**Kick-off: 90-degree pneumatic rotary table**

A firm that rents out small assembly and test cells needs a compact pneumatic rotary table to turn grippers and fixtures between two positions. Hirers fit their own tooling, run the unit on whatever shop air they have, and rarely look after it. The firm overhauls units between hires. We expect to build 600 a year.

**Performance**
- Swing of 90 degrees in 0.2 s. Each end position is firm and can be set at least 1.5 degrees either way.
- 0.9 N m at 6 bar. Supply is 3 to 7 bar, filtered, never oiled, sometimes damp.
- Loads at the tool face: 74 N axial, 78 N radial, 2.4 N m tilting.
- It must stop a load carrying 0.16 J at either end, all day.
- Ambient -10 to 80 °C.

**Fit**
- Within 120 x 120 mm in plan, including everything that sweeps, and 55 mm high, without air fittings. At most 0.9 kg.
- Machine side: a hollow 14 mm spigot 2 mm high on the turning axis, a 3 mm pin 21 mm from it, and two screws 60 mm apart, M6 from above or M8 from below.
- Tool side: eight M4 threads on a 32 mm circle, a 20 mm centring boss, and a 3 mm pin on the same circle, midway between two threads. Tool plates up to 90 mm across must turn freely.
- A 4 mm tube passes up the axis.
- M5 fittings, thread up to 5 mm long and shoulder 10 mm across, from one end or from the sides.
- The firm's magnetic switches must sense both ends. They slide into T-slots with a 5.3 mm mouth, 6.6 mm wide inside.

**Upkeep**
- Seals are changed in the firm's workshop with hand tools.

We turn, mill, grind, cut gears, bend sheet, weld and print in-house. Suppliers cover mouldings, forgings, castings, extrusions, stampings, heat treatment and coatings.

# The design

**What the hire cells ask of the drive**

The 0.9 N m must reach the tool after seals, guides and teeth have taken their share. I allow a third for friction, so the air must make about 1.4 N m at 6 bar.

At 7 bar the stops also absorb the drive's own push, besides the load's 0.16 J. The tube needs a hollow shaft, and damp, unoiled air needs greased bores and pistons that don't rust.

**Turning air into 90 degrees**

| Option | Size for the torque | Verdict |
|---|---|---|
| Vane | 40 mm chamber, 16 mm hub, 15 mm wide: 0.6 x (20² - 8²)/2 x 15 = 1.5 N m | Compact, but its seal must close square corners: a special moulding, and hard to renew |
| One rack, 6 mm pitch radius | 20 mm bore gives 1.13 N m, too little; 25 mm gives 1.77 | Pushes the pinion sideways with 295 N, almost four times the radial load |
| Two opposed racks, same radius | Two 16 mm bores: 2 x 201 mm² x 0.6 x 6 mm = 1.45 N m | Chosen: the side forces cancel, and round lip seals are stock items |

Two 12 mm bores would give 0.81 N m, short even before friction.

The bores lie 25 mm apart, which leaves 9 mm between them. The 6.8 mm mounting holes pass there with 1.1 mm of wall each side. The M8 threads from below stop 11 mm up, before the bores come closest.

The pinion has 20 teeth of module 0.6, so 90 degrees takes 9.42 mm of piston travel. At 7 bar each rack pushes with 141 N. On a 6 mm face that is about 670 MPa of contact stress (150 N normal force, 2.05 mm flank radius), so racks and pinion are hardened steel.

**Ending the swing**

Pads in the end covers, stopping the pistons, would be simplest. But 1 mm at a piston is 9.5 degrees: 0.1 mm of pad wear moves the tool by almost a degree. Absorbers there would use 7 of the 9.4 mm of travel.

So two arms on the flange strike hydraulic absorbers 44 mm from the axis. One turn of an M10 x 1 absorber then moves the stop by 1.3 degrees, and the teeth carry none of the load's blow. At 7 bar the push is 1.69 N m / 44 mm = 38 N, or 0.27 J over 7 mm. With the load that makes 0.43 J, against the absorber's 3 J.

I size the structure for an absorber filled to 3 J: 3 J / 7 mm is 430 N on average, and I take a 650 N peak. The bar's nearer screw would then have to hold 650/2 + 650 x 44/60 = 800 N by friction. An M5 at 4 kN preload holds about 600 N. Two 3 mm dowels therefore carry the blow.

**Carrying the tool**

A 20 x 32 x 7 bearing sits under the flange and an 8 x 16 x 5 bearing below the teeth, 28 mm apart between centres. Tilting adds 2400/28 = 86 N to each. With the radial load, the upper one sees about 200 N and the lower 125 N.

The upper bearing takes thrust both ways. The pinion slides in the lower one, so it can lift out. Six M3 screws clamp flange, inner ring and pinion together: about 10 kN x 0.15 x 10.6 mm holds 16 N m, against 1.7.

**Air without outside pipes**

Pipes along a hired unit get torn off. Two 3 mm galleries run through the body instead. The port cover feeds each near bore end and its gallery; the end cover crosses the galleries to the opposite bores. A 2 mm drilling carries one bore's 1.9 cm³ in 0.2 s at about 3 m/s. There is no wiring: switches slide into the body's slots.

**Pieces**

| Piece | Material | Process, and what it asks |
|---|---|---|
| Body | aluminium 6063-T6 | extruded with slots, bores and galleries; bores and bearing seats then machined |
| Port cover, end cover | aluminium 6061-T6 | milled; straight drillings, shut by pressed balls |
| Rack piston (2) | stainless steel 420 | turned, toothed, hardened; guide grooves ground |
| Guide ring (4) | acetal | turned, slit |
| Pinion | 42CrMo4 | turned, hobbed, hardened, ground; needs hob run-out |
| Retainer ring | aluminium 6061-T6 | turned, drilled |
| Flange | aluminium 6061-T6 | turned, milled |
| Stop arm (2) | 42CrMo4 | investment cast; only root, tip and holes machined |
| Absorber bar | aluminium 6061-T6 | milled, tapped |

Bought: bearings, absorbers and locknuts, lip seals, O-rings, magnets, balls, dowels, port plugs, screws and the label.

**Assembly and overhaul**

1. Press the lower bearing and the bar's dowels into the body.
2. Slide in the greased pistons, each with its trailing seal only. Push each on until the other groove stands out of the far end, fit the leading seal and push it back, so that no lip crosses the gear opening. A key in each end slot holds the rack upright and sets its depth.
3. Lower in the pinion with its upper bearing; its drive pin points at the port end for timing.
4. Add retainer, flange, covers, bar, arms and absorbers. Set the swing and lock the nuts.

Before an overhaul, prop the tool, shut off and vent the supply, and take the tool off. Then bleed both sides: pistons still under air would jump as the pinion lifts out. For new seals, the flange comes off with its arms, then the retainer, pinion and covers. The bar and the absorbers keep their setting.

**Check against the brief**

| Target | Verdict |
|---|---|
| 90 degrees, each end set by 1.5 | Met: 84 to 94 in all. Trimmed out by 2 degrees, an arm still clears the bar's screw head by 0.4 mm |
| 0.9 N m at 6 bar | To be tested: 1.45 before friction |
| 0.2 s | To be tested with throttles, check valves and load |
| 3 to 7 bar, damp unoiled air | To be tested, above all starting at 3 bar |
| Tool loads | Met: bearings see 0.2 and 0.125 kN, and up to 0.8 and 0.16 more in a 650 N blow, against static ratings above 2 and 0.5 kN. The 74 N thrust doesn't govern: 0.6 x 200 + 0.5 x 74 = 157 N, below 200 |
| 0.16 J stops | Met per blow: 0.43 J of 3 J. All-day heating to be tested |
| -10 to 80 °C | To be tested |
| 120 x 120 x 55 mm | Met: 106 x 107 x 49.3, with sweep, plugs and trim |
| 0.9 kg | Estimated 0.7; to be weighed |
| Machine, tool and air interfaces | Machine side met: 14 H8 bore 3 mm deep, 3 mm slot at 21, M6/M8 holes 60 apart. Tool side met: eight M4 on 32, 20 H9 recess, 3 mm slot midway. Air open: threads take 5 mm, but in the end face a 10 mm shoulder overhangs the cover's edge, so the fitting must seal within a 6.8 mm circle (8.4 at the sides); the firm has yet to confirm its fittings |
| Switches | Slots fit, but a fitting in the end face partly covers the upper slot beside it, so that switch goes in from the other end; sensing to be tested |
| 4 mm tube | Met: 5 mm passage |
| 90 mm tool plates | Not shown: 0.5 mm clear as drawn, but tolerances on bar and flange (0.2 each) and bearing (0.12) can take 0.52, so both heights need closer limits. A square plate's corners, at 64 mm, need the spacer: ask the firm if it has any |
| Seals by hand tools | Open: it takes hexagon keys and the setting key, which is still to be drawn |
| 600 a year | Not shown: machine hours are still to be worked out; the extrusion die, for some 50 m a year, is not costed |

**Weak spots, accepted unless noted**

- Two tool holes pass between arm screws with 0.9 mm of metal, so both sets of threads are held to a 0.1 mm position zone.
- Tooling that reaches past a 50 mm radius can meet the locknuts and needs a 3 mm spacer.
- The arms sweep in the open, so the cell must guard them. That isn't settled: the firm hasn't said whether every cell has a guard, and without one the table needs its own.
- There is no brake: vented, the flange turns freely. With the axis level, an off-centre tool would then swing down on a hand reaching in. This one I don't accept: the need to hold the tool is missed, and must be met before release. Each side's port needs a pilot-operated check valve, with a hand bleed because it keeps air on the pistons; the model doesn't have them. Still to be worked out are a valve that suits the M5 ports and opens at 3 bar, a way to lead each pilot from the other side's supply without an outside pipe, and, by trial, how long the piston seals hold a tool with the supply off.
- The teeth have about 1 degree of play in mid-swing. At the ends, air holds the arm on its stop.

design.py (build123d, millimetres) builds the pieces and their assembly, and ends with product, the parts list, where each made piece names the folder of its shop programs. Its other words: bodies: what moves as one, the first standing still; joins: how the copies of a body hold; joints: a tree, each at 0 in the pose drawn; flexible: thin and springy; stops: copies that meet at the end of a range; couples: gears, screws, belts and cables; followers: pushed along until they touch; order: each copy with the way it comes from, and how far; show: about six seconds of the product at work; stands: false if it is held, hung or bolted down; mounted: what a wall, door or bench holds; yearly: how many are made in a year; spec: the ratings, loads, sizes and flows of such a product; drives: what moves each axis; tools: tool points with their payload; tolerances: datums, sizes and fits that matter, by piece. Part 1 of 2:

FILE: design.py
"""Twin-rack pneumatic rotary table: 16 mm bores, 90 degrees, external shock absorbers.

Air drives two rack pistons in opposite directions. They turn a hollow pinion that carries the flange.
Two arms on the flange end the swing on two hydraulic absorbers, so the teeth take no blow.
"""
import math

from build123d import *


# Throughout
EDGE = 0.4  # broken outside edges
LEAD = 0.3  # lead-in of seats and journals
SMALL_LEAD = 0.2  # lead-in of small holes and pins
REAM_STOCK, REAM_ROOM = 0.1, 0.5  # a reamed hole is first drilled so much smaller and deeper
PIN_GRIP, PIN_PLAY = 0.02, 0.02  # a pin is pressed into one piece and slides in the other
PIN_LEDGE = 0.19  # it is pressed down onto the ledge that the reamer leaves over the pilot hole
PITCH = {3: 0.5, 4: 0.7, 5: 0.8, 8: 1.25}  # metric coarse threads
CLEAR_HOLE = {3: 3.4, 4: 4.3, 5: 5.5}  # their clearance holes

# Swing
SWING = 90
POSE = 8.5

# Body
BODY_L, BODY_W, BODY_H = 84, 50, 34.5
SEAM = 0.5  # chamfer round each end; a fitting's shoulder of 10 on a side port passes over it
BORE_D, BORE_Y, BORE_Z = 16, 12.5, 15.5  # the two cylinders
BORE_LEAD, BORE_LEAD_ANGLE = 0.4, 30  # their mouths are wider than a free seal
BORE_RING_D, BORE_CORD = 16, 1.2  # O-ring at each cylinder end
BORE_SEAT_D, BORE_SEAT_DEPTH = 19.2, 0.9  # its seat
GALLERY_D, GALLERY_Y, GALLERY_Z = 3, 18.5, 31  # extruded air galleries
SLOT_Z = (5.7, 25.7)  # T-slots for magnetic switches
SLOT_MOUTH, SLOT_DEPTH = 5.3, 4.5
SLOT_W, SLOT_LIP, SLOT_R = 6.6, 1.5, 0.6
MOUNT_PITCH, MOUNT_CBORE_D = 60, 11
MOUNT_D, MOUNT_CBORE_DEPTH = 6.8, 6.5  # for an ISO 4762 M6 from above
MOUNT_M, MOUNT_THREAD = 8, 11  # or an M8 from below
TOP_M, TOP_PITCH_Y = 5, 27
TOP_THREAD = 7.5
LOCATOR_D, LOCATOR_AT = 3, (-23.5, -12)  # for an ISO 2338 pin
LOCATOR_DEPTH = 3.5
CENTRING_D, BASE_KEY_AT = 14, (-21, 0)  # an H8 bore and a 3 H9 slot in the base locate the unit on its machine

# Bearings
UPPER_BORE, UPPER_D, UPPER_W, UPPER_RING_D = 20, 32, 7, 23.8  # sealed 6804, C3
LOWER_BORE, LOWER_D, LOWER_W, LOWER_RING_D = 8, 16, 5, 10.6  # sealed 688, C3
UPPER_Z, LOWER_Z = 30, 3  # the shoulders that they stand on
UPPER_JOURNAL_D = UPPER_BORE + 0.01  # m5, pressed
LOWER_JOURNAL_D, LOWER_SEAT_D = LOWER_BORE - 0.01, LOWER_D - 0.01  # g6 and N7: the pinion lifts out and the bearing stays
LOWER_FLOAT = 0.5  # between the lower bearing and the pinion's shoulder
RING_GAP = 0.2  # between a bearing's two rings
OUTER_SHOULDER_D, INNER_SHOULDER_D = 28, 22.5  # each touches one ring of the upper bearing
COLLAR_ROOM = 3  # under the upper bearing
CHAMBER_D, CHAMBER_Z = LOWER_D + 2 * LEAD, LOWER_Z + LOWER_W + LEAD  # the lower bearing drops through the gear chamber to its seat
HUB_GAP = 0.4  # hub to pinion, 0.08 at the least: the flange's screws clamp the upper inner ring on the collar
RETAINER_GAP = 0.3  # retainer to body, 0.08 at the least: its screws clamp the upper outer ring in its seat

# Covers
COVER_T, COVER_INSET = 9, 0.25  # short of the body's top and base, and flush with its sides
NOTCH_W, NOTCH_R = 7, 1  # the switch slots run on through the covers
SPIGOT_D, SPIGOT_L = 15.9, 2  # they locate a cover in the cylinders
COVER_M, COVER_CBORE_D, COVER_CBORE_DEPTH = 3, 5.8, 3.8
COVER_SCREW_L, COVER_THREAD = 12, 8
COVER_SCREWS = [(side * y, z) for y, z in ((8.5, 30.5), (15.5, 3.8)) for side in (-1, 1)]
LABEL_W, LABEL_H, LABEL_T, LABEL_R, LABEL_Z = 30, 13, 0.1, 1.5, 17.5

# Air ways in the covers
PORT_M = 5  # M5 x 0.8 ports to ISO 16030, for push-in fittings with a thread up to 5 long
PORT_Y, PORT_Z = 17.25, 30.2
FACE_PORT_THREAD, SIDE_PORT_THREAD, SIDE_PORT_DEPTH = 5.2, 5.5, 14.5
RISER_D, FEED_D, CROSS_D = 2, 2.5, 2.8  # drillings
CROSS_RISE = 3.5  # one cross-over passes so far above the cylinders' axes, the other as far below
CROSS_FEED_Y = 8
RISER_Y, END_RISER_X = 18, -COVER_T / 2
PORT_RISER_X = -2.75  # behind the face ports' threads, so that the tap and a fitting clear ball and air way
RISER_PAST = 2.5  # it runs so far past the side port's axis
RISER_BALL, CROSS_BALL = 2.5, 3  # pressed balls shut the drillings
RISER_BALL_DEPTH, CROSS_BALL_DEPTH = 0.8, 1.5  # of their centres
BALL_GRIP, BALL_SEAT = 0.05, 0.8  # interference, and reamed length beyond the centre
GALLERY_RING_D, GALLERY_CORD = 3, 1  # O-ring at each gallery end
GALLERY_SEAT_D, GALLERY_SEAT_DEPTH = 5.1, 0.75  # its seat
PLUG_D, PLUG_H, PLUG_KEY = 8, 2.5, 2.5
PLUG_THREAD, PLUG_RING_D, PLUG_CORD = 3.2, 4.5, 1
PLUG_GROOVE_D, PLUG_GROOVE_DEPTH = 7.1, 0.75

# Gearing
MODULE, TEETH = 0.6, 20
SHIFT, PRESSURE_ANGLE = 0.4, 20
BACKLASH = 0.05  # off rack and pinion each; it takes up 0.14 of centre distance, and the tolerances need 0.11
RACK_GAPS, RACK_FLAT_L = 14, 28
PITCH_R = MODULE * TEETH / 2
TIP_R, ROOT_R = PITCH_R + MODULE * (SHIFT + 1), PITCH_R + MODULE * (SHIFT - 1.25)
RACK_PITCH = math.pi * MODULE
RACK_LINE = BORE_Y - PITCH_R - SHIFT * MODULE  # from the piston's axis
TRAVEL_PER_DEGREE = math.radians(PITCH_R)

# Pistons
PISTON_D, PISTON_L = 15.6, 67  # the ends stay 1.8 off the covers' spigots at the stops
PISTON_HEAD_D, PISTON_NOSE_D, PISTON_NOSE_ANGLE = 13.6, 8, 35  # a cone at each end opens the seal and leads it into its groove
PISTON_POCKET_D, PISTON_POCKET_DEPTH = 6, 22
SETTING_SLOT_W, SETTING_SLOT_DEPTH = 2, 1  # across each end, parallel to the rack, for the setting key
SEAL_GROOVE_D, SEAL_GROOVE_W, SEAL_X = 10, 3, 27.5  # for a 16 x 10 x 2.55 lip seal
SEAL_W, SEAL_LIP, SEAL_FLARE = 2.55, 0.7, 0.3
GUIDE_D, GUIDE_BORE, GUIDE_W, GUIDE_SLIT = 15.94, 14, 4, 1
GUIDE_GROOVE_W, GUIDE_X = 4.2, 22
MAGNET_D, MAGNET_H = 6, 3  # glued in with one pole outward: 5 mT along the switch slots
MAGNET_POCKET_D, MAGNET_POCKET_DEPTH, MAGNET_FLOOR = 6.1, 0.5, 4
MAGNET_NOTCH_L, MAGNET_NOTCH_R = 16, 1  # it stands free in a notch, so that the steel doesn't short its field

# Pinion; its origin is its lower end
FACE_W, PASSAGE_D = 6, 5  # the passage takes tubes or wires up to the tooling
PINION_SHOULDER_D, NECK_D, NECK_R = 10.4, 8.5, 0.8
HOB_D = 25  # a fine-pitch hob to DIN 58411; it runs out in the neck, 0.3 clear of the collar
COLLAR_D, COLLAR_RIM, COLLAR_T, COLLAR_UNDER_D = 22, 0.8, 2, 18  # coned underneath
HUB_L = 2  # of the flange's hub in the upper bearing
PIN_D, PIN_L, PIN_PROUD = 2.5, 8, 3  # drive pin
PIN_R, PIN_ANGLE = 7.6, 180  # it is the timing mark, and points at the port end at the clockwise stop
PIN_SLOT_L, PIN_SLOT_DEPTH = 3.1, 3.2  # its radial slot in the flange's hub
TEETH_FROM, TEETH_TO = BORE_Z - FACE_W / 2 - LOWER_Z, BORE_Z + FACE_W / 2 - LOWER_Z
TEETH_LEAD = TIP_R - PINION_SHOULDER_D / 2  # under the face, a cone through the whole tooth leads in between the racks
LOWER_JOURNAL_L, COLLAR_TOP = LOWER_W + LOWER_FLOAT, UPPER_Z - LOWER_Z
PINION_L = COLLAR_TOP + UPPER_W - HUB_L - HUB_GAP

# Retainer ring
RETAINER_D, RETAINER_TOP = 46, 38.5
RETAINER_PLAY = 0.05  # round the bearing
RETAINER_M, RETAINER_SCREWS, RETAINER_CIRCLE = 3, 4, 38
RETAINER_SCREW_L, RETAINER_THREAD = 8, 5.5
SINK_D, SINK_BELOW = 6.72, 0.05  # head of an ISO 10642 M3
RETAINER_Z = BODY_H + RETAINER_GAP
RETAINER_H, RETAINER_SEAT = RETAINER_TOP - RETAINER_Z, UPPER_Z + UPPER_W - RETAINER_Z

# Flange; its origin is in its underside
# Its face stands 0.5 above arms and bar. The locknuts stand higher: tooling that reaches past radius 50 goes on a spacer 3 thick.
FLANGE_D, FLANGE_T, FLANGE_Z, FLANGE_EDGE = 45, 8, 39, 0.7
TOOL_M, TOOL_HOLES, TOOL_CIRCLE = 4, 8, 32
THREAD_POSITION = 0.1  # holds the web where a tool hole passes between an arm's two screws
RECESS_D, RECESS_DEPTH = 20, 4  # centres the tooling
WELL_D, WELL_DEPTH = 18, 7.5  # takes the screw heads
KEY_L, KEY_ANGLE = 5, 112.5  # locating slot
HUB_M, HUB_SCREWS, HUB_CIRCLE, HUB_START = 3, 6, 12, 30
HUB_D, HUB_SCREW_L = UPPER_BORE - 0.02, 10  # g6
SHOULDER_L = FLANGE_Z - UPPER_Z - UPPER_W
SEAT_R, SEAT_W = 20.5, 16  # seats of the arms
ARM_ANGLES = (180, 180 + SWING)

# Stop arms; the origin is in the root face, between the screws
ARM_REACH, ARM_STEP = 48.5, 36.5  # from the flange's axis
ARM_W, ARM_T, ARM_HEAD_H = 15.6, 7.5, 11
ARM_EDGE_R, ARM_BLEND_R, ARM_STEP_R = 0.8, 4, 1.5
ARM_FLARE_L, ARM_FLARE_ANGLE = 2.5, 25  # the root widens, and is milled to fit its seat
CHEEK_R, CHEEK_OUT = 13, 10  # the round face that strikes the absorber
ARM_M, ARM_SCREW_PITCH, ARM_SCREW_Z = 4, 9.8, 3.2  # above the undersides of neck and flange
ARM_CBORE_D, ARM_CBORE_DEPTH = 7.3, 4.1
ARM_SCREW_L, ARM_THREAD = 30, 7.2
ARM_L, TENON_W = ARM_REACH - SEAT_R, SEAT_W - 0.12

# Absorber bar; its origin is in its underside, on the flange's axis
BAR_L, BAR_H, BAR_FRONT, BAR_BACK = 101, 12, 20.5, 35.5
FOOT_L, FOOT_H, FOOT_FRONT = 71, 4, 9
RELIEF_D = 48
FOOT_R, BAR_SCREW_L = 3, 10
DOWEL_D, DOWEL_L, DOWEL_PROUD = 3, 8, 2.5  # two dowels under the feet take the blows of the stops
DOWEL_X, DOWEL_Y = 24, 12.5
DOWEL_DEPTH, DOWEL_SLOT_L = 2.7, 3.6  # a blind hole in one foot and a slot in the other

# Shock absorbers and their nuts
SHOCK_X, SHOCK_M, SHOCK_PITCH = 44, 10, 1
SHOCK_L, SHOCK_STROKE = 46, 7
SHOCK_END_D, SHOCK_NOSE_L, SHOCK_TAIL_L = 8.6, 3, 4
SHOCK_SLOT_W, SHOCK_SLOT_DEPTH = 1.2, 1.2  # for the screwdriver that sets the stop
ROD_D, WIPER_D, WIPER_DEPTH = 3, 4.4, 0.8
ROD_L, ROD_PLAY = 20, 0.06
NUT_AF, NUT_H = 14, 8
NUT_FLANGE_D, NUT_FLANGE_T, NUT_CONE = 17.5, 1.5, 1.2

# Ratings
PRESSURE, PRESSURE_MOST = 6, 7  # bar
TORQUE_RATED = 0.9  # N m at 6 bar
SWING_SECONDS = 0.2
AXIAL_LOAD, RADIAL_LOAD, TILT_MOMENT = 74, 78, 2.4  # N and N m on the flange
STOP_FORCE = 650  # N at the peak, from an absorber that takes its whole 3 J; the load is rated at 0.16 J
FORCE_RATED = round(1000 * TORQUE_RATED / PITCH_R)  # N at the racks, both pistons together
FORCE_PEAK = round(2 * math.pi * BORE_D**2 / 4 * PRESSURE / 10)
PISTON_SPEED = round(SWING * TRAVEL_PER_DEGREE / SWING_SECONDS)

BELOW = (Align.CENTER, Align.CENTER, Align.MAX)
ABOVE = (Align.CENTER, Align.CENTER, Align.MIN)
SIDES = (-1, 1)


def polar(radius, angle):
    return radius * math.cos(math.radians(angle)), radius * math.sin(math.radians(angle))


def facing(point, normal):
    """A place on a face, with z pointing out of it."""
    return Plane(origin=point, z_dir=normal).location


def tap_drill(m):
    return round(m - PITCH[m], 1)


def drill_depth(m, thread):
    """Full-diameter depth of the tap drill under a blind thread."""
    return round(thread + 1.6 * PITCH[m], 1)


def bored(d, depth, lead=0.0):
    """Cuts a hole down from each current location, with a 90 degree lead-in."""
    Cylinder(d / 2, depth, align=BELOW, mode=Mode.SUBTRACT)
    if lead:
        Cone(d / 2, d / 2 + lead, lead, align=BELOW, mode=Mode.SUBTRACT)


def tapped(m, thread, lead=SMALL_LEAD):
    """Cuts a blind tapped hole down from each current location."""
    bored(tap_drill(m), drill_depth(m, thread))
    bored(m, thread, lead)


def reamed(d, depth):
    """Cuts a blind reamed hole down from each current location."""
    bored(d - REAM_STOCK, depth + REAM_ROOM)
    bored(d, depth, SMALL_LEAD)


def pin_seat(d, depth, pilot_depth):
    """Cuts a pressed pin's reamed seat, and its pilot hole, down from each current location."""
    bored(d - PIN_GRIP - 2 * PIN_LEDGE, pilot_depth)
    bored(d - PIN_GRIP, depth, SMALL_LEAD)


def pin_slot(length, width, depth):
    """The room of a slot along x, down from z = 0, with its lead-in."""
    with BuildPart() as slot:
        with BuildSketch():
            SlotOverall(length, width)
        extrude(amount=-depth)
        with BuildSketch():
            SlotOverall(length + 2 * SMALL_LEAD, width + 2 * SMALL_LEAD)
        extrude(amount=-SMALL_LEAD, taper=45)
    return slot.part


def half_section(points):
    """The face to revolve about z, from (radius, z) corners."""
    with BuildSketch(Plane.XZ) as section:
        with BuildLine():
            Polyline(*points, close=True)
        make_face()
    return section.sketch


def rounded_polygon(corners):
    """A sketch from (x, y, radius) corners."""
    with BuildSketch() as sketch:
        Polygon(*[(x, y) for x, y, _ in corners], align=None)
        for radius in sorted({r for _, _, r in corners if r}):
            places = [Vector(x, y) for x, y, r in corners if r == radius]
            fillet([v for v in sketch.vertices() if any((Vector(v) - p).length < 0.01 for p in places)], radius)
    return sketch.sketch


def mount_holes():
    return [(side * MOUNT_PITCH / 2, 0) for side in SIDES]


def top_holes():
    return [(x, side * TOP_PITCH_Y / 2) for x, _ in mount_holes() for side in SIDES]


def bar_holes():
    return [(x, y) for x, y in top_holes() if y > 0]


def dowel_holes():
    return [(side * DOWEL_X, DOWEL_Y) for side in SIDES]


def retainer_holes():
    return [polar(RETAINER_CIRCLE / 2, (k + 0.5) * 360 / RETAINER_SCREWS) for k in range(RETAINER_SCREWS)]


def hub_holes():
    return [polar(HUB_CIRCLE / 2, HUB_START + k * 360 / HUB_SCREWS) for k in range(HUB_SCREWS)]


def tool_holes():
    return [polar(TOOL_CIRCLE / 2, k * 360 / TOOL_HOLES) for k in range(TOOL_HOLES)]


def body_outline(stock=0.0):
    """Corners (y, z, radius) of the extruded section, with stock on its top and bottom."""
    side, lip, floor = BODY_W / 2, BODY_W / 2 - SLOT_LIP, BODY_W / 2 - SLOT_DEPTH
    half = [(side - EDGE - stock, -stock, 0), (side, EDGE, 0)]
    for z in SLOT_Z:
        lower = [(side, -SLOT_MOUTH / 2, EDGE), (lip, -SLOT_MOUTH / 2, 0), (lip, -SLOT_W / 2, EDGE), (floor, -SLOT_W / 2, SLOT_R)]
        half += [(y, z + dz, r) for y, dz, r in lower] + [(y, z - dz, r) for y, dz, r in reversed(lower)]
    half += [(side, BODY_H - EDGE, 0), (side - EDGE - stock, BODY_H + stock, 0)]
    return half + [(-y, z, r) for y, z, r in reversed(half)]


def make_body():
    outline, key_slot = rounded_polygon(body_outline()), pin_slot(KEY_L, LOCATOR_D, LOCATOR_DEPTH)
    lead_l = BORE_LEAD / math.tan(math.radians(BORE_LEAD_ANGLE))
    with BuildPart() as envelope:
        Box(BODY_L, BODY_W, BODY_H, align=ABOVE)
        chamfer(envelope.edges().filter_by(Axis.X, reverse=True), SEAM)
    with BuildPart() as body:
        # the extruded section: switch slots, cylinders and galleries
        with BuildSketch(Plane.YZ):
            add(outline)
            with Locations(*[(side * BORE_Y, BORE_Z) for side in SIDES]):
                Circle(BORE_D / 2, mode=Mode.SUBTRACT)
            with Locations(*[(side * GALLERY_Y, GALLERY_Z) for side in SIDES]):
                Circle(GALLERY_D / 2, mode=Mode.SUBTRACT)
        extrude(amount=BODY_L / 2, both=True)
        # both ends: the seam's chamfer, O-ring seats, lead-ins for the piston seals, threads for the covers
        add(envelope.part, mode=Mode.INTERSECT)
        for end in SIDES:
            x, out = end * BODY_L / 2, (end, 0, 0)
            with Locations(*[facing((x, side * BORE_Y, BORE_Z), out) for side in SIDES]):
                bored(BORE_SEAT_D, BORE_SEAT_DEPTH)
                with Locations((0, 0, -BORE_SEAT_DEPTH)):
                    Cone(BORE_D / 2, BORE_D / 2 + BORE_LEAD, lead_l, align=BELOW, mode=Mode.SUBTRACT)
            with Locations(*[facing((x, y, z), out) for y, z in COVER_SCREWS]):
                tapped(COVER_M, COVER_THREAD)
        # top: gear chamber and both bearing seats in line, mounting holes, threads, dowel seats
        with Locations((0, 0, BODY_H)):
            bored(UPPER_D, BODY_H - UPPER_Z, LEAD)
            bored(OUTER_SHOULDER_D, BODY_H - UPPER_Z + COLLAR_ROOM)
            bored(CHAMBER_D, BODY_H - CHAMBER_Z)
            with Locations(*mount_holes()):
                bored(MOUNT_CBORE_D, MOUNT_CBORE_DEPTH, EDGE)
                bored(MOUNT_D, BODY_H)
            with Locations(*top_holes()):
                tapped(TOP_M, TOP_THREAD)
            with Locations(*retainer_holes()):
                tapped(RETAINER_M, RETAINER_THREAD)
            with Locations(LOCATOR_AT):
                reamed(LOCATOR_D, LOCATOR_DEPTH)
            with Locations(*dowel_holes()):
                pin_seat(DOWEL_D, DOWEL_L - DOWEL_PROUD, DOWEL_L)
        with Locations((0, 0, CHAMBER_Z)):
            bored(LOWER_SEAT_D, CHAMBER_Z - LOWER_Z, (CHAMBER_D - LOWER_SEAT_D) / 2)
        # underside: centring bore, locating slot and M8 threads
        with Locations(facing((0, 0, 0), (0, 0, -1))):
            bored(CENTRING_D, LOWER_Z, LEAD)
        with Locations(Pos(BASE_KEY_AT) * Rot(180, 0, 0)):
            add(key_slot, mode=Mode.SUBTRACT)
        with Locations(*[facing((x, y, 0), (0, 0, -1)) for x, y in mount_holes()]):
            bored(MOUNT_M, MOUNT_THREAD, LEAD)
    return body.part


def cover_outline():
    """Corners (y, z, radius) of a cover's outline."""
    side, floor, low, high = BODY_W / 2, BODY_W / 2 - SLOT_DEPTH, COVER_INSET, BODY_H - COVER_INSET
    half = [(side - EDGE, low, 0), (side, low + EDGE, 0)]
    for z in SLOT_Z:
        lower = [(side, -NOTCH_W / 2 - EDGE, 0), (side - EDGE, -NOTCH_W / 2, 0), (floor, -NOTCH_W / 2, NOTCH_R)]
        half += [(y, z + dz, r) for y, dz, r in lower] + [(y, z - dz, r) for y, dz, r in reversed(lower)]
    half += [(side, high - EDGE, 0), (side - EDGE, high, 0)]
    return half + [(-y, z, r) for y, z, r in reversed(half)]


def cover_plate(riser_x):
    """What both covers share. The joint face is x = 0 and the outer face looks to -x."""
    outline = rounded_polygon(cover_outline())
    with BuildPart() as plate:
        with BuildSketch(Plane.YZ):
            add(outline)
        extrude(amount=-COVER_T)
        chamfer(plate.faces().sort_by(Axis.X)[0].edges(), LEAD)
        with BuildSketch(Plane.YZ):
            with Locations(*[(side * BORE_Y, BORE_Z) for side in SIDES]):
                Circle(SPIGOT_D / 2)
        extrude(amount=SPIGOT_L)
        chamfer(plate.edges().group_by(Axis.X)[-1], EDGE)
        with Locations(*[facing((-COVER_T, y, z), (-1, 0, 0)) for y, z in COVER_SCREWS]):
            bored(COVER_CBORE_D, COVER_CBORE_DEPTH)
            bored(CLEAR_HOLE[COVER_M], COVER_T)
        # each gallery of the body opens through an O-ring into an upright drilling, which a ball shuts
        with Locations(*[facing((0, side * GALLERY_Y, GALLERY_Z), (1, 0, 0)) for side in SIDES]):
            bored(GALLERY_SEAT_D, GALLERY_SEAT_DEPTH)
            bored(RISER_D, -riser_x)
        with Locations(*[(riser_x, side * RISER_Y, BODY_H - COVER_INSET) for side in SIDES]):
            reamed(RISER_BALL - BALL_GRIP, RISER_BALL_DEPTH + BALL_SEAT)
    return plate.part


def make_port_cover():
    """Each side has two ports in parallel. They feed the near end of that side's bore and its gallery."""
    top = BODY_H - COVER_INSET
    with BuildPart() as cover:
        add(cover_plate(PORT_RISER_X))
        for side in SIDES:
            with Locations((PORT_RISER_X, side * RISER_Y, top)):
                bored(RISER_D, top - BORE_Z + RISER_PAST)
            with Locations(facing((-COVER_T, side * PORT_Y, PORT_Z), (-1, 0, 0))):
                tapped(PORT_M, FACE_PORT_THREAD, lead=0)
            with Locations(facing((-COVER_T / 2, side * BODY_W / 2, BORE_Z), (0, side, 0))):
                bored(tap_drill(PORT_M), SIDE_PORT_DEPTH)
                bored(PORT_M, SIDE_PORT_THREAD, SMALL_LEAD)
            with Locations(facing((SPIGOT_L, side * BORE_Y, BORE_Z), (1, 0, 0))):
                bored(FEED_D, SPIGOT_L + COVER_T / 2)
    return cover.part


def make_end_cover():
    """Leads each gallery across to the far end of the other bore."""
    top = BODY_H - COVER_INSET
    with BuildPart() as cover:
        add(cover_plate(END_RISER_X))
        for side in SIDES:
            z = BORE_Z + side * CROSS_RISE
            with Locations((END_RISER_X, side * RISER_Y, top)):
                bored(RISER_D, top - z)
            with Locations(facing((-COVER_T / 2, side * BODY_W / 2, z), (0, side, 0))):
                bored(CROSS_D, BODY_W / 2 + CROSS_FEED_Y)
                reamed(CROSS_BALL - BALL_GRIP, CROSS_BALL_DEPTH + BALL_SEAT)
            with Locations(facing((SPIGOT_L, -side * CROSS_FEED_Y, z), (1, 0, 0))):
                bored(FEED_D, SPIGOT_L + COVER_T / 2)
    return cover.part


def piston_end():
    """(radius, x) of a piston's nose and head, from its end to the middle of the seal's groove."""
    cone = (PISTON_HEAD_D - PISTON_NOSE_D) / 2 / math.tan(math.radians(PISTON_NOSE_ANGLE))
    return [(PISTON_NOSE_D / 2, PISTON_L / 2), (PISTON_HEAD_D / 2, PISTON_L / 2 - cone), (PISTON_HEAD_D / 2, SEAL_X), (PISTON_D / 2, SEAL_X)]


def make_rack_piston():
    """Along x, with the teeth toward +y and the magnet behind them."""
    lean = math.tan(math.radians(PRESSURE_ANGLE))
    half_gap = RACK_PITCH / 4 + BACKLASH / 2
    with BuildPart() as piston:
        with BuildSketch():
            half = [(PISTON_L / 2, 0), *[(x, r) for r, x in piston_end()]]
            Polygon(*half, *[(-x, r) for x, r in reversed(half)], align=None)
        revolve(axis=Axis.X)
        # grooves for the seals and the guide rings
        with BuildSketch():
            for x, floor, width in ((SEAL_X, SEAL_GROOVE_D, SEAL_GROOVE_W), (GUIDE_X, GUIDE_BORE, GUIDE_GROOVE_W)):
                with Locations(*[(side * x, floor / 2) for side in SIDES]):
                    Rectangle(width, PISTON_D / 2, align=(Align.CENTER, Align.MIN))
        revolve(axis=Axis.X, mode=Mode.SUBTRACT)
        with Locations(*[facing((side * PISTON_L / 2, 0, 0), (side, 0, 0)) for side in SIDES]):
            bored(PISTON_POCKET_D, PISTON_POCKET_DEPTH)
        # the flat and its rack, the magnet's notch and the setting slots
        with BuildSketch():
            with Locations((0, -MAGNET_FLOOR - MAGNET_POCKET_DEPTH)):
                RectangleRounded(MAGNET_NOTCH_L, PISTON_D / 2, MAGNET_NOTCH_R, align=(Align.CENTER, Align.MAX))
            with GridLocations(PISTON_L, 0, 2, 1):
                Rectangle(2 * SETTING_SLOT_DEPTH, SETTING_SLOT_W)
            with Locations((0, RACK_LINE + MODULE)):
                Rectangle(RACK_FLAT_L, PISTON_D / 2, align=(Align.CENTER, Align.MIN))
            with Locations((0, RACK_LINE)):
                with GridLocations(RACK_PITCH, 0, RACK_GAPS, 1):
                    Polygon(*[(side * (half_gap + y * lean), y) for side, y in ((-1, -1.25 * MODULE), (1, -1.25 * MODULE), (1, MODULE), (-1, MODULE))], align=None)
        extrude(amount=PISTON_D, both=True, mode=Mode.SUBTRACT)
        with Locations(facing((0, -PISTON_D / 2, 0), (0, -1, 0))):
            bored(MAGNET_POCKET_D, PISTON_D / 2 - MAGNET_FLOOR)
    return piston.part


def make_guide_ring():
    """Split, so that it springs over the piston's head."""
    with BuildPart() as ring:
        with BuildSketch():
            Circle(GUIDE_D / 2)
            Circle(GUIDE_BORE / 2, mode=Mode.SUBTRACT)
            Rectangle(GUIDE_D, GUIDE_SLIT, align=(Align.MIN, Align.CENTER), mode=Mode.SUBTRACT)
        extrude(amount=GUIDE_W / 2, both=True)
    return ring.part


def tooth_half_angle(radius):
    """Half the angle that an involute tooth of the pinion spans at this radius."""
    pressure = math.radians(PRESSURE_ANGLE)
    at_radius = math.acos(min(1, PITCH_R * math.cos(pressure) / radius))
    thickness = MODULE * (math.pi / 2 + 2 * SHIFT * math.tan(pressure)) - BACKLASH
    return math.degrees(thickness / (2 * PITCH_R) + math.tan(pressure) - pressure - math.tan(at_radius) + at_radius)


def pinion_profile(stock=0.0):
    """(radius, z) of the turned blank from its lower end up, with grinding stock on the journals."""
    low, high, collar = LOWER_JOURNAL_D / 2 + stock, UPPER_JOURNAL_D / 2 + stock, COLLAR_TOP - COLLAR_T
    return [(low - LEAD, 0), (low, LEAD), (low, LOWER_JOURNAL_L), (PINION_SHOULDER_D / 2, LOWER_JOURNAL_L),
            (PINION_SHOULDER_D / 2, TEETH_FROM - TEETH_LEAD), (TIP_R, TEETH_FROM), (TIP_R, TEETH_TO), (NECK_D / 2, TEETH_TO), (NECK_D / 2, collar),
            (COLLAR_UNDER_D / 2, collar), (COLLAR_D / 2, COLLAR_TOP - COLLAR_RIM), (COLLAR_D / 2, COLLAR_TOP),
            (high, COLLAR_TOP), (high, PINION_L - LEAD), (high - LEAD, PINION_L)]


def make_pinion():
    base_r = PITCH_R * math.cos(math.radians(PRESSURE_ANGLE))
    radii = [base_r + (TIP_R + 0.2 - base_r) * (k / 5) ** 1.5 for k in range(6)]
    half_pitch = 180 / TEETH
    with BuildPart() as pinion:
        revolve(half_section([(PASSAGE_D / 2, 0), *pinion_profile(), (PASSAGE_D / 2, PINION_L)]), Axis.Z)
        fillet([e for e in pinion.edges().filter_by(GeomType.CIRCLE) if abs(e.radius - NECK_D / 2) < 0.01], NECK_R)
        # one gap between involute flanks, patterned round the blank
        with BuildSketch(mode=Mode.PRIVATE) as gap:
            with BuildLine():
                flanks = [Spline(*[polar(r, side * (half_pitch - tooth_half_angle(r))) for r in radii]) for side in SIDES]
                floor = [polar(ROOT_R, side * (half_pitch - tooth_half_angle(base_r)) * 0.7) for side in SIDES]
                Polyline(flanks[0] @ 0, *floor, flanks[1] @ 0)
                Line(flanks[0] @ 1, flanks[1] @ 1)
            make_face()
        with BuildSketch(Plane.XY.offset(TEETH_TO)):
            with PolarLocations(0, TEETH, start_angle=half_pitch):
                add(gap.sketch)
        extrude(amount=-FACE_W - TEETH_LEAD, mode=Mode.SUBTRACT)
        # threads and drive pin for the flange
        with Locations((0, 0, PINION_L)):
            with Locations(*hub_holes()):
                bored(HUB_M, PINION_L - COLLAR_TOP + COLLAR_T + NECK_R, SMALL_LEAD)
            with Locations(polar(PIN_R, PIN_ANGLE)):
                pin_seat(PIN_D, PIN_L - PIN_PROUD, PINION_L - COLLAR_TOP + COLLAR_T)
    return pinion.part


def make_retainer_ring():
    """Its lip clamps the upper bearing's outer ring."""
    with BuildPart() as ring:
        Cylinder(RETAINER_D / 2, RETAINER_H, align=ABOVE)
        chamfer(ring.edges().filter_by(GeomType.CIRCLE).sort_by(Axis.Z)[-1], LEAD)
        with Locations(facing((0, 0, 0), (0, 0, -1))):
            bored(UPPER_D + RETAINER_PLAY, RETAINER_SEAT, LEAD)
            bored(OUTER_SHOULDER_D, RETAINER_H)
        with Locations(*[(x, y, RETAINER_H) for x, y in retainer_holes()]):
            bored(CLEAR_HOLE[RETAINER_M], RETAINER_H, (SINK_D - CLEAR_HOLE[RETAINER_M]) / 2 + SINK_BELOW)
    return ring.part


def flange_profile():
    """(radius, z) of the flange's outside, from the end of the hub up."""
    end, rim = -SHOULDER_L - HUB_L, FLANGE_D / 2
    return [(HUB_D / 2 - LEAD, end), (HUB_D / 2, end + LEAD), (HUB_D / 2, -SHOULDER_L), (INNER_SHOULDER_D / 2, -SHOULDER_L),
            (INNER_SHOULDER_D / 2, 0), (rim - LEAD, 0), (rim, LEAD), (rim, FLANGE_T - FLANGE_EDGE), (rim - FLANGE_EDGE, FLANGE_T)]


def make_flange():
    end = -SHOULDER_L - HUB_L
    key_slot, drive_slot = pin_slot(KEY_L, LOCATOR_D, LOCATOR_DEPTH), pin_slot(PIN_SLOT_L, PIN_D + PIN_PLAY, PIN_SLOT_DEPTH)
    with BuildPart() as flange:
        revolve(half_section([(PASSAGE_D / 2, end), *flange_profile(), (PASSAGE_D / 2, FLANGE_T)]), Axis.Z)
        # tool face: 20 H9 recess, eight M4 and a 3 H9 slot
        with Locations((0, 0, FLANGE_T)):
            bored(RECESS_D, RECESS_DEPTH, EDGE)
            bored(WELL_D, WELL_DEPTH)
            with Locations((0, 0, -RECESS_DEPTH)):
                bored(WELL_D, 1, LEAD)
            with Locations(*tool_holes()):
                bored(TOOL_M, FLANGE_T, LEAD)
            with PolarLocations(TOOL_CIRCLE / 2, 1, start_angle=KEY_ANGLE):
                add(key_slot, mode=Mode.SUBTRACT)
        # screws and drive pin to the pinion
        with Locations((0, 0, FLANGE_T - WELL_DEPTH)):
            with Locations(*hub_holes()):
                bored(CLEAR_HOLE[HUB_M], FLANGE_T)
        with Locations(Rot(0, 0, PIN_ANGLE) * Pos(PIN_R, 0, end) * Rot(180, 0, 0)):
            add(drive_slot, mode=Mode.SUBTRACT)
        # seats of the two arms
        for angle in ARM_ANGLES:
            out = polar(1, angle)
            with Locations(Plane((*polar(SEAT_R, angle), ARM_SCREW_Z), x_dir=(-out[1], out[0], 0), z_dir=(*out, 0)).location):
                Box(SEAT_W, 2 * FLANGE_T, FLANGE_D, align=ABOVE, mode=Mode.SUBTRACT)
                with GridLocations(ARM_SCREW_PITCH, 0, 2, 1):
                    tapped(ARM_M, ARM_THREAD)
        # the edge between each seat and the tool face is broken
        for angle in ARM_ANGLES:
            with BuildSketch(Plane.XZ.rotated((0, 0, angle))):
                with Locations((SEAT_R, FLANGE_T)):
                    Polygon((-LEAD, 0), (LEAD, -2 * LEAD), (2 * FLANGE_EDGE, -2 * LEAD), (2 * FLANGE_EDGE, 0), align=None)
            extrude(amount=SEAT_W / 2, both=True, mode=Mode.SUBTRACT)
    return flange.part


def arm_casting(stock=0.0):
    """The investment casting, with stock on the root and the tip."""
    top, apex, step_x = ARM_T - ARM_SCREW_Z, SHOCK_X - SEAT_R, ARM_STEP - SEAT_R
    over = 2  # the rounded edges run on past both ends
    flare = ARM_W / 2 + (ARM_FLARE_L + over) * math.tan(math.radians(ARM_FLARE_ANGLE))
    with BuildPart() as casting:
        with BuildSketch(Plane.XY.offset(top)) as plan:
            for side in SIDES:
                with Locations((apex, side * (CHEEK_OUT - CHEEK_R))):
                    Circle(CHEEK_R, mode=Mode.INTERSECT if side > 0 else Mode.ADD)
            neck = [(-over, -flare), (ARM_FLARE_L, -ARM_W / 2), (apex, -ARM_W / 2)]
            Polygon(*neck, *[(x, -y) for x, y in reversed(neck)], align=None)
            with Locations((ARM_L + over, 0)):
                Rectangle(ARM_L, 2 * CHEEK_R, align=(Align.MIN, Align.CENTER), mode=Mode.SUBTRACT)
            fillet([v for v in plan.vertices() if 0 < v.X < apex], ARM_BLEND_R)
        extrude(amount=-ARM_HEAD_H)
        # the neck lies higher than the bar's foot; the head reaches down past the absorber's axis
        with BuildSketch(Plane.XZ) as step:
            Polygon((-ARM_L, -ARM_SCREW_Z), (-ARM_L, -ARM_HEAD_H), (apex, -ARM_HEAD_H), (apex, top - ARM_HEAD_H),
                    (step_x, top - ARM_HEAD_H), (step_x, -ARM_SCREW_Z), align=None)
            fillet([v for v in step.vertices() if abs(v.X - step_x) < 0.01], ARM_STEP_R)
        extrude(amount=CHEEK_R, both=True, mode=Mode.SUBTRACT)
        ends = [e for end in (0, -1) for e in casting.faces().sort_by(Axis.X)[end].edges()]
        sides = [f for f in casting.faces() if abs(f.normal_at().Y) > 0.1]
        rims = [e for f in sides for e in f.edges() if e not in ends and sum(e in g.edges() for g in sides) == 1]
        fillet(rims, ARM_EDGE_R)
        with Locations((-stock, 0, 0)):
            Box(ARM_L + 2 * stock, 2 * CHEEK_R, 2 * ARM_HEAD_H, align=(Align.MIN, Align.CENTER, Align.CENTER), mode=Mode.INTERSECT)
    return casting.part


def make_stop_arm():
    with BuildPart() as arm:
        add(arm_casting())
        with Locations(*[(0, side * (TENON_W + ARM_W) / 2, 0) for side in SIDES]):
            Box(4 * ARM_FLARE_L, ARM_W, 2 * ARM_HEAD_H, mode=Mode.SUBTRACT)
        with Locations(*[facing((ARM_L, side * ARM_SCREW_PITCH / 2, 0), (1, 0, 0)) for side in SIDES]):
            bored(ARM_CBORE_D, ARM_CBORE_DEPTH)
            bored(CLEAR_HOLE[ARM_M], ARM_L)
    return arm.part


def make_absorber_bar():
    dowel_slot = pin_slot(DOWEL_SLOT_L, DOWEL_D + PIN_PLAY, DOWEL_DEPTH)
    with BuildPart() as bar:
        with BuildSketch() as plan:
            with Locations((0, BAR_BACK)):
                Rectangle(BAR_L, BAR_BACK - BAR_FRONT, align=(Align.CENTER, Align.MAX))
                Rectangle(FOOT_L, BAR_BACK - FOOT_FRONT, align=(Align.CENTER, Align.MAX))
            fillet([v for v in plan.vertices() if abs(v.Y - BAR_FRONT) < 0.01 and abs(v.X) < BAR_L / 2 - 1], FOOT_R)
            fillet([v for v in plan.vertices() if abs(v.X) > BAR_L / 2 - 1 or v.Y < FOOT_FRONT + 1], EDGE)
            Circle(RELIEF_D / 2, mode=Mode.SUBTRACT)
        extrude(amount=BAR_H)
        with Locations((0, BAR_FRONT, FOOT_H)):
            Box(BAR_L, BAR_FRONT, BAR_H, align=(Align.CENTER, Align.MAX, Align.MIN), mode=Mode.SUBTRACT)
        chamfer(bar.faces().sort_by(Axis.Z)[-1].edges(), LEAD)
        with BuildSketch(Plane.YZ):
            with Locations((FOOT_FRONT, FOOT_H)):
                Polygon((0, 0), (0, -EDGE), (EDGE, 0), align=None)
        extrude(amount=FOOT_L / 2, both=True, mode=Mode.SUBTRACT)
        with Locations(*[(x, y, FOOT_H) for x, y in bar_holes()]):
            bored(CLEAR_HOLE[TOP_M], FOOT_H)
        round_hole, long_hole = (Pos(at) * Rot(180, 0, 0) for at in dowel_holes())
        with Locations(round_hole):
            reamed(DOWEL_D + PIN_PLAY, DOWEL_DEPTH)
        with Locations(long_hole):
            add(dowel_slot, mode=Mode.SUBTRACT)
        with Locations(*[facing((side * SHOCK_X, BAR_BACK, BAR_H / 2), (0, 1, 0)) for side in SIDES]):
            bored(SHOCK_M, BAR_BACK - BAR_FRONT + 1, SMALL_LEAD)  # M10 x 1
    return bar.part


# Bought parts


def make_shock_body():
    """The nose face, which is the hard stop, is z = 0."""
    end, thread, cone = SHOCK_END_D / 2, SHOCK_M / 2, (SHOCK_M - SHOCK_END_D) / 2
    tail = SHOCK_L - SHOCK_TAIL_L
    with BuildPart() as shock:
        revolve(half_section([(0, 0), (end - LEAD, 0), (end, LEAD), (end, SHOCK_NOSE_L), (thread, SHOCK_NOSE_L + cone),
                              (thread, tail - cone), (end, tail), (end, SHOCK_L - LEAD), (end - LEAD, SHOCK_L), (0, SHOCK_L)]), Axis.Z)
        with Locations(facing((0, 0, 0), (0, 0, -1))):
            bored(WIPER_D, WIPER_DEPTH)
            bored(ROD_D + ROD_PLAY, ROD_L + 1)
        with Locations((0, 0, SHOCK_L)):
            Box(SHOCK_M, SHOCK_SLOT_W, SHOCK_SLOT_DEPTH, align=BELOW, mode=Mode.SUBTRACT)
    return shock.part


def make_shock_rod():
    with BuildPart() as rod:
        Cylinder(ROD_D / 2, ROD_L, align=ABOVE)
        chamfer(rod.edges().filter_by(GeomType.CIRCLE).sort_by(Axis.Z)[0], SMALL_LEAD)
    return rod.part


def make_locknut():
    with BuildPart() as nut:
        with BuildSketch():
            RegularPolygon(NUT_AF / 2, 6, major_radius=False)
        extrude(amount=NUT_H)
        Cone(NUT_AF / 2 - LEAD + NUT_H * math.sqrt(3), NUT_AF / 2 - LEAD, NUT_H, align=ABOVE, mode=Mode.INTERSECT)
        Cylinder(NUT_FLANGE_D / 2, NUT_FLANGE_T, align=ABOVE)
        with Locations((0, 0, NUT_FLANGE_T)):
            Cone(NUT_FLANGE_D / 2, NUT_AF / 2 - LEAD, NUT_CONE, align=ABOVE)
        with Locations((0, 0, NUT_H)):
            bored(SHOCK_M, NUT_H, EDGE)
    return nut.part


def make_port_plug():
    with BuildPart() as plug:
        Cylinder(PLUG_D / 2, PLUG_H, align=ABOVE)
        chamfer(plug.edges().filter_by(GeomType.CIRCLE).sort_by(Axis.Z)[-1], LEAD)
        Cylinder(PLUG_GROOVE_D / 2, PLUG_GROOVE_DEPTH, align=ABOVE, mode=Mode.SUBTRACT)
        Cylinder(PLUG_RING_D / 2, PLUG_GROOVE_DEPTH, align=ABOVE)
        Cylinder(PORT_M / 2, PLUG_THREAD, align=BELOW)
        chamfer(plug.edges().filter_by(GeomType.CIRCLE).sort_by(Axis.Z)[0], EDGE)
        with BuildSketch(Plane.XY.offset(PLUG_H)):
            RegularPolygon(PLUG_KEY / 2, 6, major_radius=False)
        extrude(amount=-PLUG_KEY, mode=Mode.SUBTRACT)
    return plug.part


def make_piston_seal():
    """A U-cup whose lips open toward +z, drawn free."""
    inner, outer, half = SEAL_GROOVE_D / 2, BORE_D / 2, SEAL_W / 2
    with BuildPart() as seal:
        revolve(half_section([(inner, -half), (outer - SEAL_FLARE, -half), (outer + SEAL_FLARE, half), (outer + SEAL_FLARE - SEAL_LIP, half),
                              ((inner + outer) / 2, 0), (inner - SEAL_FLARE + SEAL_LIP, half), (inner - SEAL_FLARE, half)]), Axis.Z)
    return seal.part


def make_o_ring(bore, cord):
    with BuildPart() as ring:
        Torus((bore + cord) / 2, cord / 2)
    return ring.part


def make_ball(d):
    with BuildPart() as ball:
        Sphere(d / 2)
    return ball.part


def make_rod(d, length):
    """A dowel pin or a disc magnet."""
    with BuildPart() as rod:
        Cylinder(d / 2, length, align=ABOVE)
        chamfer(rod.edges().filter_by(GeomType.CIRCLE), SMALL_LEAD)
    return rod.part


def make_bearing_ring(bore, outside, width):
    with BuildPart() as ring:
        Cylinder(outside / 2, width, align=ABOVE)
        Cylinder(bore / 2, width, align=ABOVE, mode=Mode.SUBTRACT)
        chamfer(ring.edges().filter_by(GeomType.CIRCLE), SMALL_LEAD)
    return ring.part


def make_cap_screw(m, length):
    """ISO 4762."""
    head, key = {3: (5.5, 2.5), 4: (7, 3), 5: (8.5, 4)}[m]
    with BuildPart() as screw:
        Cylinder(head / 2, m, align=ABOVE)
        Cylinder(m / 2, length, align=BELOW)
        rims = screw.edges().filter_by(GeomType.CIRCLE).sort_by(Axis.Z)
        chamfer([rims[0], rims[-1]], m / 10)
        with BuildSketch(Plane.XY.offset(m)):
            RegularPolygon(key / 2, 6, major_radius=False)
        extrude(amount=-0.55 * m, mode=Mode.SUBTRACT)
    return screw.part


def make_retainer_screw():
    """ISO 10642."""
    shank = RETAINER_M / 2
    with BuildPart() as screw:
        revolve(half_section([(0, 0), (0, -RETAINER_SCREW_L), (shank - LEAD, -RETAINER_SCREW_L), (shank, LEAD - RETAINER_SCREW_L),
                              (shank, shank - SINK_D / 2), (SINK_D / 2, 0)]), Axis.Z)
        with BuildSketch():
            RegularPolygon(1, 6, major_radius=False)
        extrude(amount=-1.3, mode=Mode.SUBTRACT)
    return screw.part


def make_label():
    with BuildPart() as label:
        with BuildSketch():
            RectangleRounded(LABEL_W, LABEL_H, LABEL_R)
        extrude(amount=LABEL_T)
    return label.part

PISTON_SHIFT = (POSE - SWING / 2) * TRAVEL_PER_DEGREE  # of the front piston from mid-stroke
FLANGE_TOP = FLANGE_Z + FLANGE_T
SHOCK_Z = BODY_H + BAR_H / 2
RISER_SEATS = [[(x, side * RISER_Y, BODY_H - COVER_INSET - RISER_BALL_DEPTH) for side in SIDES] for x in (PORT_RISER_X, END_RISER_X)]  # in each cover's own axes
CROSS_SEATS = [(-COVER_T / 2, side * (BODY_W / 2 - CROSS_BALL_DEPTH), BORE_Z + side * CROSS_RISE) for side in SIDES]
NOSE_Y = CHEEK_OUT  # the cheek comes to rest on the nose, above and below the rod
ROD_OUT = NOSE_Y - SHOCK_STROKE  # y of a free rod's tip
ROD_PRESSED = CHEEK_R + (CHEEK_OUT - CHEEK_R) * math.cos(math.radians(POSE)) - SHOCK_X * math.sin(math.radians(POSE)) - ROD_OUT

if __name__ == "__main__":
    table = Rot(0, 0, POSE)
    covers = [Pos(-BODY_L / 2, 0, 0), Pos(BODY_L / 2, 0, 0) * Rot(0, 0, 180)]
    pistons = [Pos(PISTON_SHIFT, -BORE_Y, BORE_Z), Pos(-PISTON_SHIFT, BORE_Y, BORE_Z) * Rot(0, 0, 180)]
    arms = [table * Rot(0, 0, angle) * Pos(SEAT_R, 0, FLANGE_Z + ARM_SCREW_Z) for angle in ARM_ANGLES]
    plugs = [covers[0] * facing((-COVER_T, side * PORT_Y, PORT_Z), (-1, 0, 0)) for side in SIDES]
    shocks = [Pos(side * SHOCK_X, 0, SHOCK_Z) * Rot(-90, 0, 0) for side in SIDES]

    piston, guide, seal, arm = make_rack_piston(), make_guide_ring(), make_piston_seal(), make_stop_arm()
    shock, rod, nut, plug = make_shock_body(), make_shock_rod(), make_locknut(), make_port_plug()
    magnet, riser_ball, cross_ball = make_rod(MAGNET_D, MAGNET_H), make_ball(RISER_BALL), make_ball(CROSS_BALL)
    bore_ring, gallery_ring = make_o_ring(BORE_RING_D, BORE_CORD), make_o_ring(GALLERY_RING_D, GALLERY_CORD)
    plug_ring, retainer_screw, dowel = make_o_ring(PLUG_RING_D, PLUG_CORD), make_retainer_screw(), make_rod(DOWEL_D, DOWEL_L)
    cover_screw, hub_screw = make_cap_screw(COVER_M, COVER_SCREW_L), make_cap_screw(HUB_M, HUB_SCREW_L)
    arm_screw, bar_screw = make_cap_screw(ARM_M, ARM_SCREW_L), make_cap_screw(TOP_M, BAR_SCREW_L)

    assembly = Compound(children=[
        Location() * make_body(),  # Body-1
        covers[0] * make_port_cover(),  # Port cover-1
        covers[1] * make_end_cover(),  # End cover-1
        *[at * facing((COVER_CBORE_DEPTH - COVER_T, y, z), (-1, 0, 0)) * cover_screw for at in covers for y, z in COVER_SCREWS],  # Cover screw
        *[at * facing((BORE_SEAT_DEPTH / 2, side * BORE_Y, BORE_Z), (1, 0, 0)) * bore_ring for at in covers for side in SIDES],  # Bore O-ring
        *[at * facing((-GALLERY_SEAT_DEPTH / 2, side * GALLERY_Y, GALLERY_Z), (1, 0, 0)) * gallery_ring for at in covers for side in SIDES],  # Gallery O-ring
        *[at * Pos(seat) * riser_ball for at, seats in zip(covers, RISER_SEATS) for seat in seats],  # Riser ball
        *[covers[1] * Pos(seat) * cross_ball for seat in CROSS_SEATS],  # Cross ball
        *[at * plug for at in plugs],  # Port plug
        *[at * Pos(0, 0, PLUG_GROOVE_DEPTH / 2) * plug_ring for at in plugs],  # Plug O-ring
        covers[0] * Plane((-COVER_T, 0, LABEL_Z), x_dir=(0, -1, 0), z_dir=(-1, 0, 0)).location * make_label(),  # Label-1
        *[at * piston for at in pistons],  # Rack piston
        *[at * Pos(side * GUIDE_X, 0, 0) * Rot(0, -90, 0) * guide for at in pistons for side in SIDES],  # Guide ring
        *[at * facing((side * SEAL_X, 0, 0), (side, 0, 0)) * seal for at in pistons for side in SIDES],  # Piston seal
        *[at * facing((0, -MAGNET_FLOOR, 0), (0, -1, 0)) * magnet for at in pistons],  # Magnet
        table * Pos(0, 0, LOWER_Z) * make_pinion(),  # Pinion-1
        table * Pos(*polar(PIN_R, PIN_ANGLE), LOWER_Z + PINION_L + PIN_PROUD - PIN_L) * make_rod(PIN_D, PIN_L),  # Drive pin-1
        Pos(0, 0, UPPER_Z) * make_bearing_ring(UPPER_BORE, UPPER_RING_D, UPPER_W),  # Upper bearing inner ring-1
        Pos(0, 0, UPPER_Z) * make_bearing_ring(UPPER_RING_D + 2 * RING_GAP, UPPER_D, UPPER_W),  # Upper bearing outer ring-1
        Pos(0, 0, LOWER_Z) * make_bearing_ring(LOWER_BORE, LOWER_RING_D, LOWER_W),  # Lower bearing inner ring-1
        Pos(0, 0, LOWER_Z) * make_bearing_ring(LOWER_RING_D + 2 * RING_GAP, LOWER_D, LOWER_W),  # Lower bearing outer ring-1
        Pos(0, 0, RETAINER_Z) * make_retainer_ring(),  # Retainer ring-1
        *[Pos(x, y, RETAINER_TOP - SINK_BELOW) * retainer_screw for x, y in retainer_holes()],  # Retainer screw
        table * Pos(0, 0, FLANGE_Z) * make_flange(),  # Flange-1
        *[table * Pos(x, y, FLANGE_TOP - WELL_DEPTH) * hub_screw for x, y in hub_holes()],  # Flange screw
        *[at * arm for at in arms],  # Stop arm
        *[at * facing((ARM_L - ARM_CBORE_DEPTH, side * ARM_SCREW_PITCH / 2, 0), (1, 0, 0)) * arm_screw for at in arms for side in SIDES],  # Arm screw
        *[Pos(x, y, BODY_H + DOWEL_PROUD - DOWEL_L) * dowel for x, y in dowel_holes()],  # Bar dowel
        Pos(0, 0, BODY_H) * make_absorber_bar(),  # Absorber bar-1
        *[Pos(x, y, BODY_H + FOOT_H) * bar_screw for x, y in bar_holes()],  # Bar screw
        *[at * Pos(0, 0, NOSE_Y) * shock for at in shocks],  # Shock absorber
        *[at * Pos(0, 0, ROD_OUT + pressed) * rod for at, pressed in zip(shocks, (ROD_PRESSED, 0))],  # Absorber rod
        *[at * Pos(0, 0, BAR_BACK) * Rot(0, 0, turned) * nut for at, turned in zip(shocks, (0, 30))],  # Locknut
    ])


def copies(piece, *numbers):
    return [f"{piece}-{n}" for n in numbers]


def thread_entry(m, start, end, male=False, pitch=None):
    return {"male": male, "d": m, "pitch": pitch or PITCH[m], "from": list(start), "to": list(end)}


def cover_tolerances(*balls):
    """Each of balls is a diameter and its seats, which are reamed to grip it."""
    return {"general": "ISO 2768-mK", "datums": [[0, 0, BORE_Z], *[[SPIGOT_L / 2, side * (BORE_Y + SPIGOT_D / 2), BORE_Z] for side in SIDES]],
            "features": [{"at": list(seat), "d": d - BALL_GRIP, "size": "H7"} for d, seats in balls for seat in seats]}


def put(names, way=None, travel=None):
    return {"put": names, "from": list(way), "travel": travel} if way else {"put": names}


def piston_steps(n):
    """Piston n goes in with its trailing seal only. Pushed on until the other groove stands out of the far end, it takes
    its leading seal and is pushed back. So both seals enter heel first, and both stay 3 clear of the gear window."""
    way = 1 if n == 1 else -1
    trailing, leading, behind, ahead = 2 * n - 1, 2 * n, (-way, 0, 0), (way, 0, 0)
    last = copies("Piston seal", leading)
    pushed = {name: [way * PUSH_THROUGH, 0, 0] for name in piston_body(n) if name not in last}
    return [{"group": f"piston {n}", "steps": [
                put(copies("Rack piston", n)), put(copies("Magnet", n), (0, -way, 0), 10),
                put(copies("Guide ring", trailing), behind, 20), put(copies("Guide ring", leading), ahead, 20),
                put(copies("Piston seal", trailing), behind, 10)]},
            {**put([f"@piston {n}"], behind, BODY_L), "grease": f"0.4 g of {GREASE} on the bore, the guide rings and the seals"},
            {**put(last, ahead, PUSH_THROUGH + 10), "aside": pushed}]


def piston_body(n):
    return [*copies("Rack piston", n), *copies("Magnet", n), *copies("Guide ring", 2 * n - 1, 2 * n), *copies("Piston seal", 2 * n - 1, 2 * n)]


UP, DOWN, LEFT, RIGHT, FRONT, REAR = (0, 0, 1), (0, 0, -1), (-1, 0, 0), (1, 0, 0), (0, -1, 0), (0, 1, 0)
ARM_WAYS = [(*polar(1, POSE + angle), 0) for angle in ARM_ANGLES]
SWING_RANGE = [-POSE, SWING - POSE]
STROKE_RANGE = [angle * TRAVEL_PER_DEGREE for angle in SWING_RANGE]
PUSH_THROUGH = BODY_L / 2 - SEAL_X + SEAL_GROOVE_W / 2 - PISTON_SHIFT
GREASE = "lithium soap grease NLGI 2 for NBR seals, -30 to 120 C"
ANODISED = "anodised aluminium"
SHOCK = "hydraulic shock absorber M10 x 1, stroke 7, 3 J, spring return, integral stop"

# Supply: filtered air of 3 to 7 bar from a 5/2 valve outside; an upstream dump valve is the stop. There is no wiring.
# Front port: near end of the front bore, front gallery, upper cross-over, far end of the rear bore; the flange turns anticlockwise.
# Rear port: near end of the rear bore, rear gallery, lower cross-over, far end of the front bore; the flange turns clockwise.
product = {
    "name": "Pneumatic rotary table, twin rack, size 16, 90 degrees, with external shock absorbers",
    "yearly": 600,
    "pieces": {
        "Body": {"folder": "body", "material": "aluminium 6063-T6", "finish": ANODISED},
        "Port cover": {"folder": "port_cover", "material": "aluminium 6061-T6", "finish": ANODISED},
        "End cover": {"folder": "end_cover", "material": "aluminium 6061-T6", "finish": ANODISED},
        "Rack piston": {"folder": "rack_piston", "material": "stainless steel 420", "finish": "stainless steel"},
        "Guide ring": {"folder": "guide_ring", "material": "acetal (POM)", "finish": "white plastic", "flexible": True},
        "Pinion": {"folder": "pinion", "material": "alloy steel 42CrMo4", "finish": "steel"},
        "Retainer ring": {"folder": "retainer_ring", "material": "aluminium 6061-T6", "finish": ANODISED},
        "Flange": {"folder": "flange", "material": "aluminium 6061-T6", "finish": ANODISED},
        "Stop arm": {"folder": "stop_arm", "material": "alloy steel 42CrMo4", "finish": "#66666b phosphated steel"},
        "Absorber bar": {"folder": "absorber_bar", "material": "aluminium 6061-T6", "finish": ANODISED,
                         "threads": [thread_entry(SHOCK_M, (side * SHOCK_X, BAR_BACK, BAR_H / 2), (side * SHOCK_X, BAR_FRONT, BAR_H / 2), pitch=SHOCK_PITCH) for side in SIDES]},
        "Shock absorber": {"bought": SHOCK, "material": "steel", "finish": "blackened steel", "grams": 19,
                           "threads": [thread_entry(SHOCK_M, (0, 0, SHOCK_NOSE_L), (0, 0, SHOCK_L - SHOCK_TAIL_L), True, SHOCK_PITCH)]},
        "Absorber rod": {"bought": SHOCK, "material": "steel", "finish": "steel", "grams": 1.1},
        "Locknut": {"bought": "flange nut M10 x 1, 14 across flats, nickel plated", "material": "steel", "finish": "nickel", "grams": 7,
                    "threads": [thread_entry(SHOCK_M, (0, 0, 0), (0, 0, NUT_H), pitch=SHOCK_PITCH)]},
        "Port plug": {"bought": "blanking plug M5, hexagon socket 2.5, nickel-plated brass", "material": "brass", "finish": "nickel", "grams": 1.5,
                      "threads": [thread_entry(PORT_M, (0, 0, 0), (0, 0, -PLUG_THREAD), True)]},
        "Piston seal": {"bought": "pneumatic piston lip seal 16 x 10 x 2.55, NBR", "material": "rubber NBR", "finish": "black rubber", "grams": 0.3},
        "Bore O-ring": {"bought": f"ORING {BORE_RING_D}x{BORE_CORD}", "material": "rubber NBR"},
        "Gallery O-ring": {"bought": f"ORING {GALLERY_RING_D}x{GALLERY_CORD}", "material": "rubber NBR"},
        "Plug O-ring": {"bought": f"ORING {PLUG_RING_D}x{PLUG_CORD}", "material": "rubber NBR"},
        "Riser ball": {"bought": f"BALL {RISER_BALL}", "material": "stainless steel 420"},
        "Cross ball": {"bought": f"BALL {CROSS_BALL}", "material": "stainless steel 420"},
        "Magnet": {"bought": f"disc magnet {MAGNET_D} x {MAGNET_H}, NdFeB N35H, magnetised through its thickness", "material": "neodymium", "finish": "nickel", "grams": 0.6},
        "Drive pin": {"bought": f"ISO2338 {PIN_D}x{PIN_L}"},
        "Bar dowel": {"bought": f"ISO2338 {DOWEL_D}x{DOWEL_L}"},
        "Upper bearing inner ring": {"bought": "BEARING 6804"},
        "Upper bearing outer ring": {"bought": "BEARING 6804"},
        "Lower bearing inner ring": {"bought": "BEARING 688"},
        "Lower bearing outer ring": {"bought": "BEARING 688"},
        "Cover screw": {"bought": f"ISO4762 M{COVER_M}x{COVER_SCREW_L}", "finish": "zinc steel"},
        "Retainer screw": {"bought": f"ISO10642 M{RETAINER_M}x{RETAINER_SCREW_L}", "finish": "zinc steel"},
        "Flange screw": {"bought": f"ISO4762 M{HUB_M}x{HUB_SCREW_L}", "finish": "zinc steel"},
        "Arm screw": {"bought": f"ISO4762 M{ARM_M}x{ARM_SCREW_L}", "finish": "zinc steel"},
        "Bar screw": {"bought": f"ISO4762 M{TOP_M}x{BAR_SCREW_L}", "finish": "zinc steel"},
        "Label": {"bought": "self-adhesive polyester rating label 30 x 13", "material": "PET", "finish": "#c8c8d0 plastic", "grams": 0.05},
    },
    "bodies": {
        "housing": ["Body-1"],
        "table": ["Flange-1", "Pinion-1", "Drive pin-1", "Upper bearing inner ring-1", "Lower bearing inner ring-1",
                  *copies("Flange screw", *range(1, HUB_SCREWS + 1)), *copies("Stop arm", 1, 2), *copies("Arm screw", 1, 2, 3, 4)],
        "front piston": piston_body(1),
        "rear piston": piston_body(2),
        "left rod": ["Absorber rod-1"],
        "right rod": ["Absorber rod-2"],
    },
    "joins": [
        *[[f"Riser ball-{n}", "Port cover-1" if n <= 2 else "End cover-1", "press"] for n in (1, 2, 3, 4)],
        *[[f"Cross ball-{n}", "End cover-1", "press"] for n in (1, 2)],
        *[[f"Magnet-{n}", f"Rack piston-{n}", "glue"] for n in (1, 2)],
        *[[f"Guide ring-{n}", f"Rack piston-{(n + 1) // 2}", "snap"] for n in (1, 2, 3, 4)],
        ["Drive pin-1", "Pinion-1", "press"],
        ["Upper bearing inner ring-1", "Pinion-1", "press"],
        ["Lower bearing outer ring-1", "Body-1", "press"],
        *[[name, "Body-1", "press"] for name in copies("Bar dowel", 1, 2)],
        ["Label-1", "Port cover-1", "glue"],
    ],
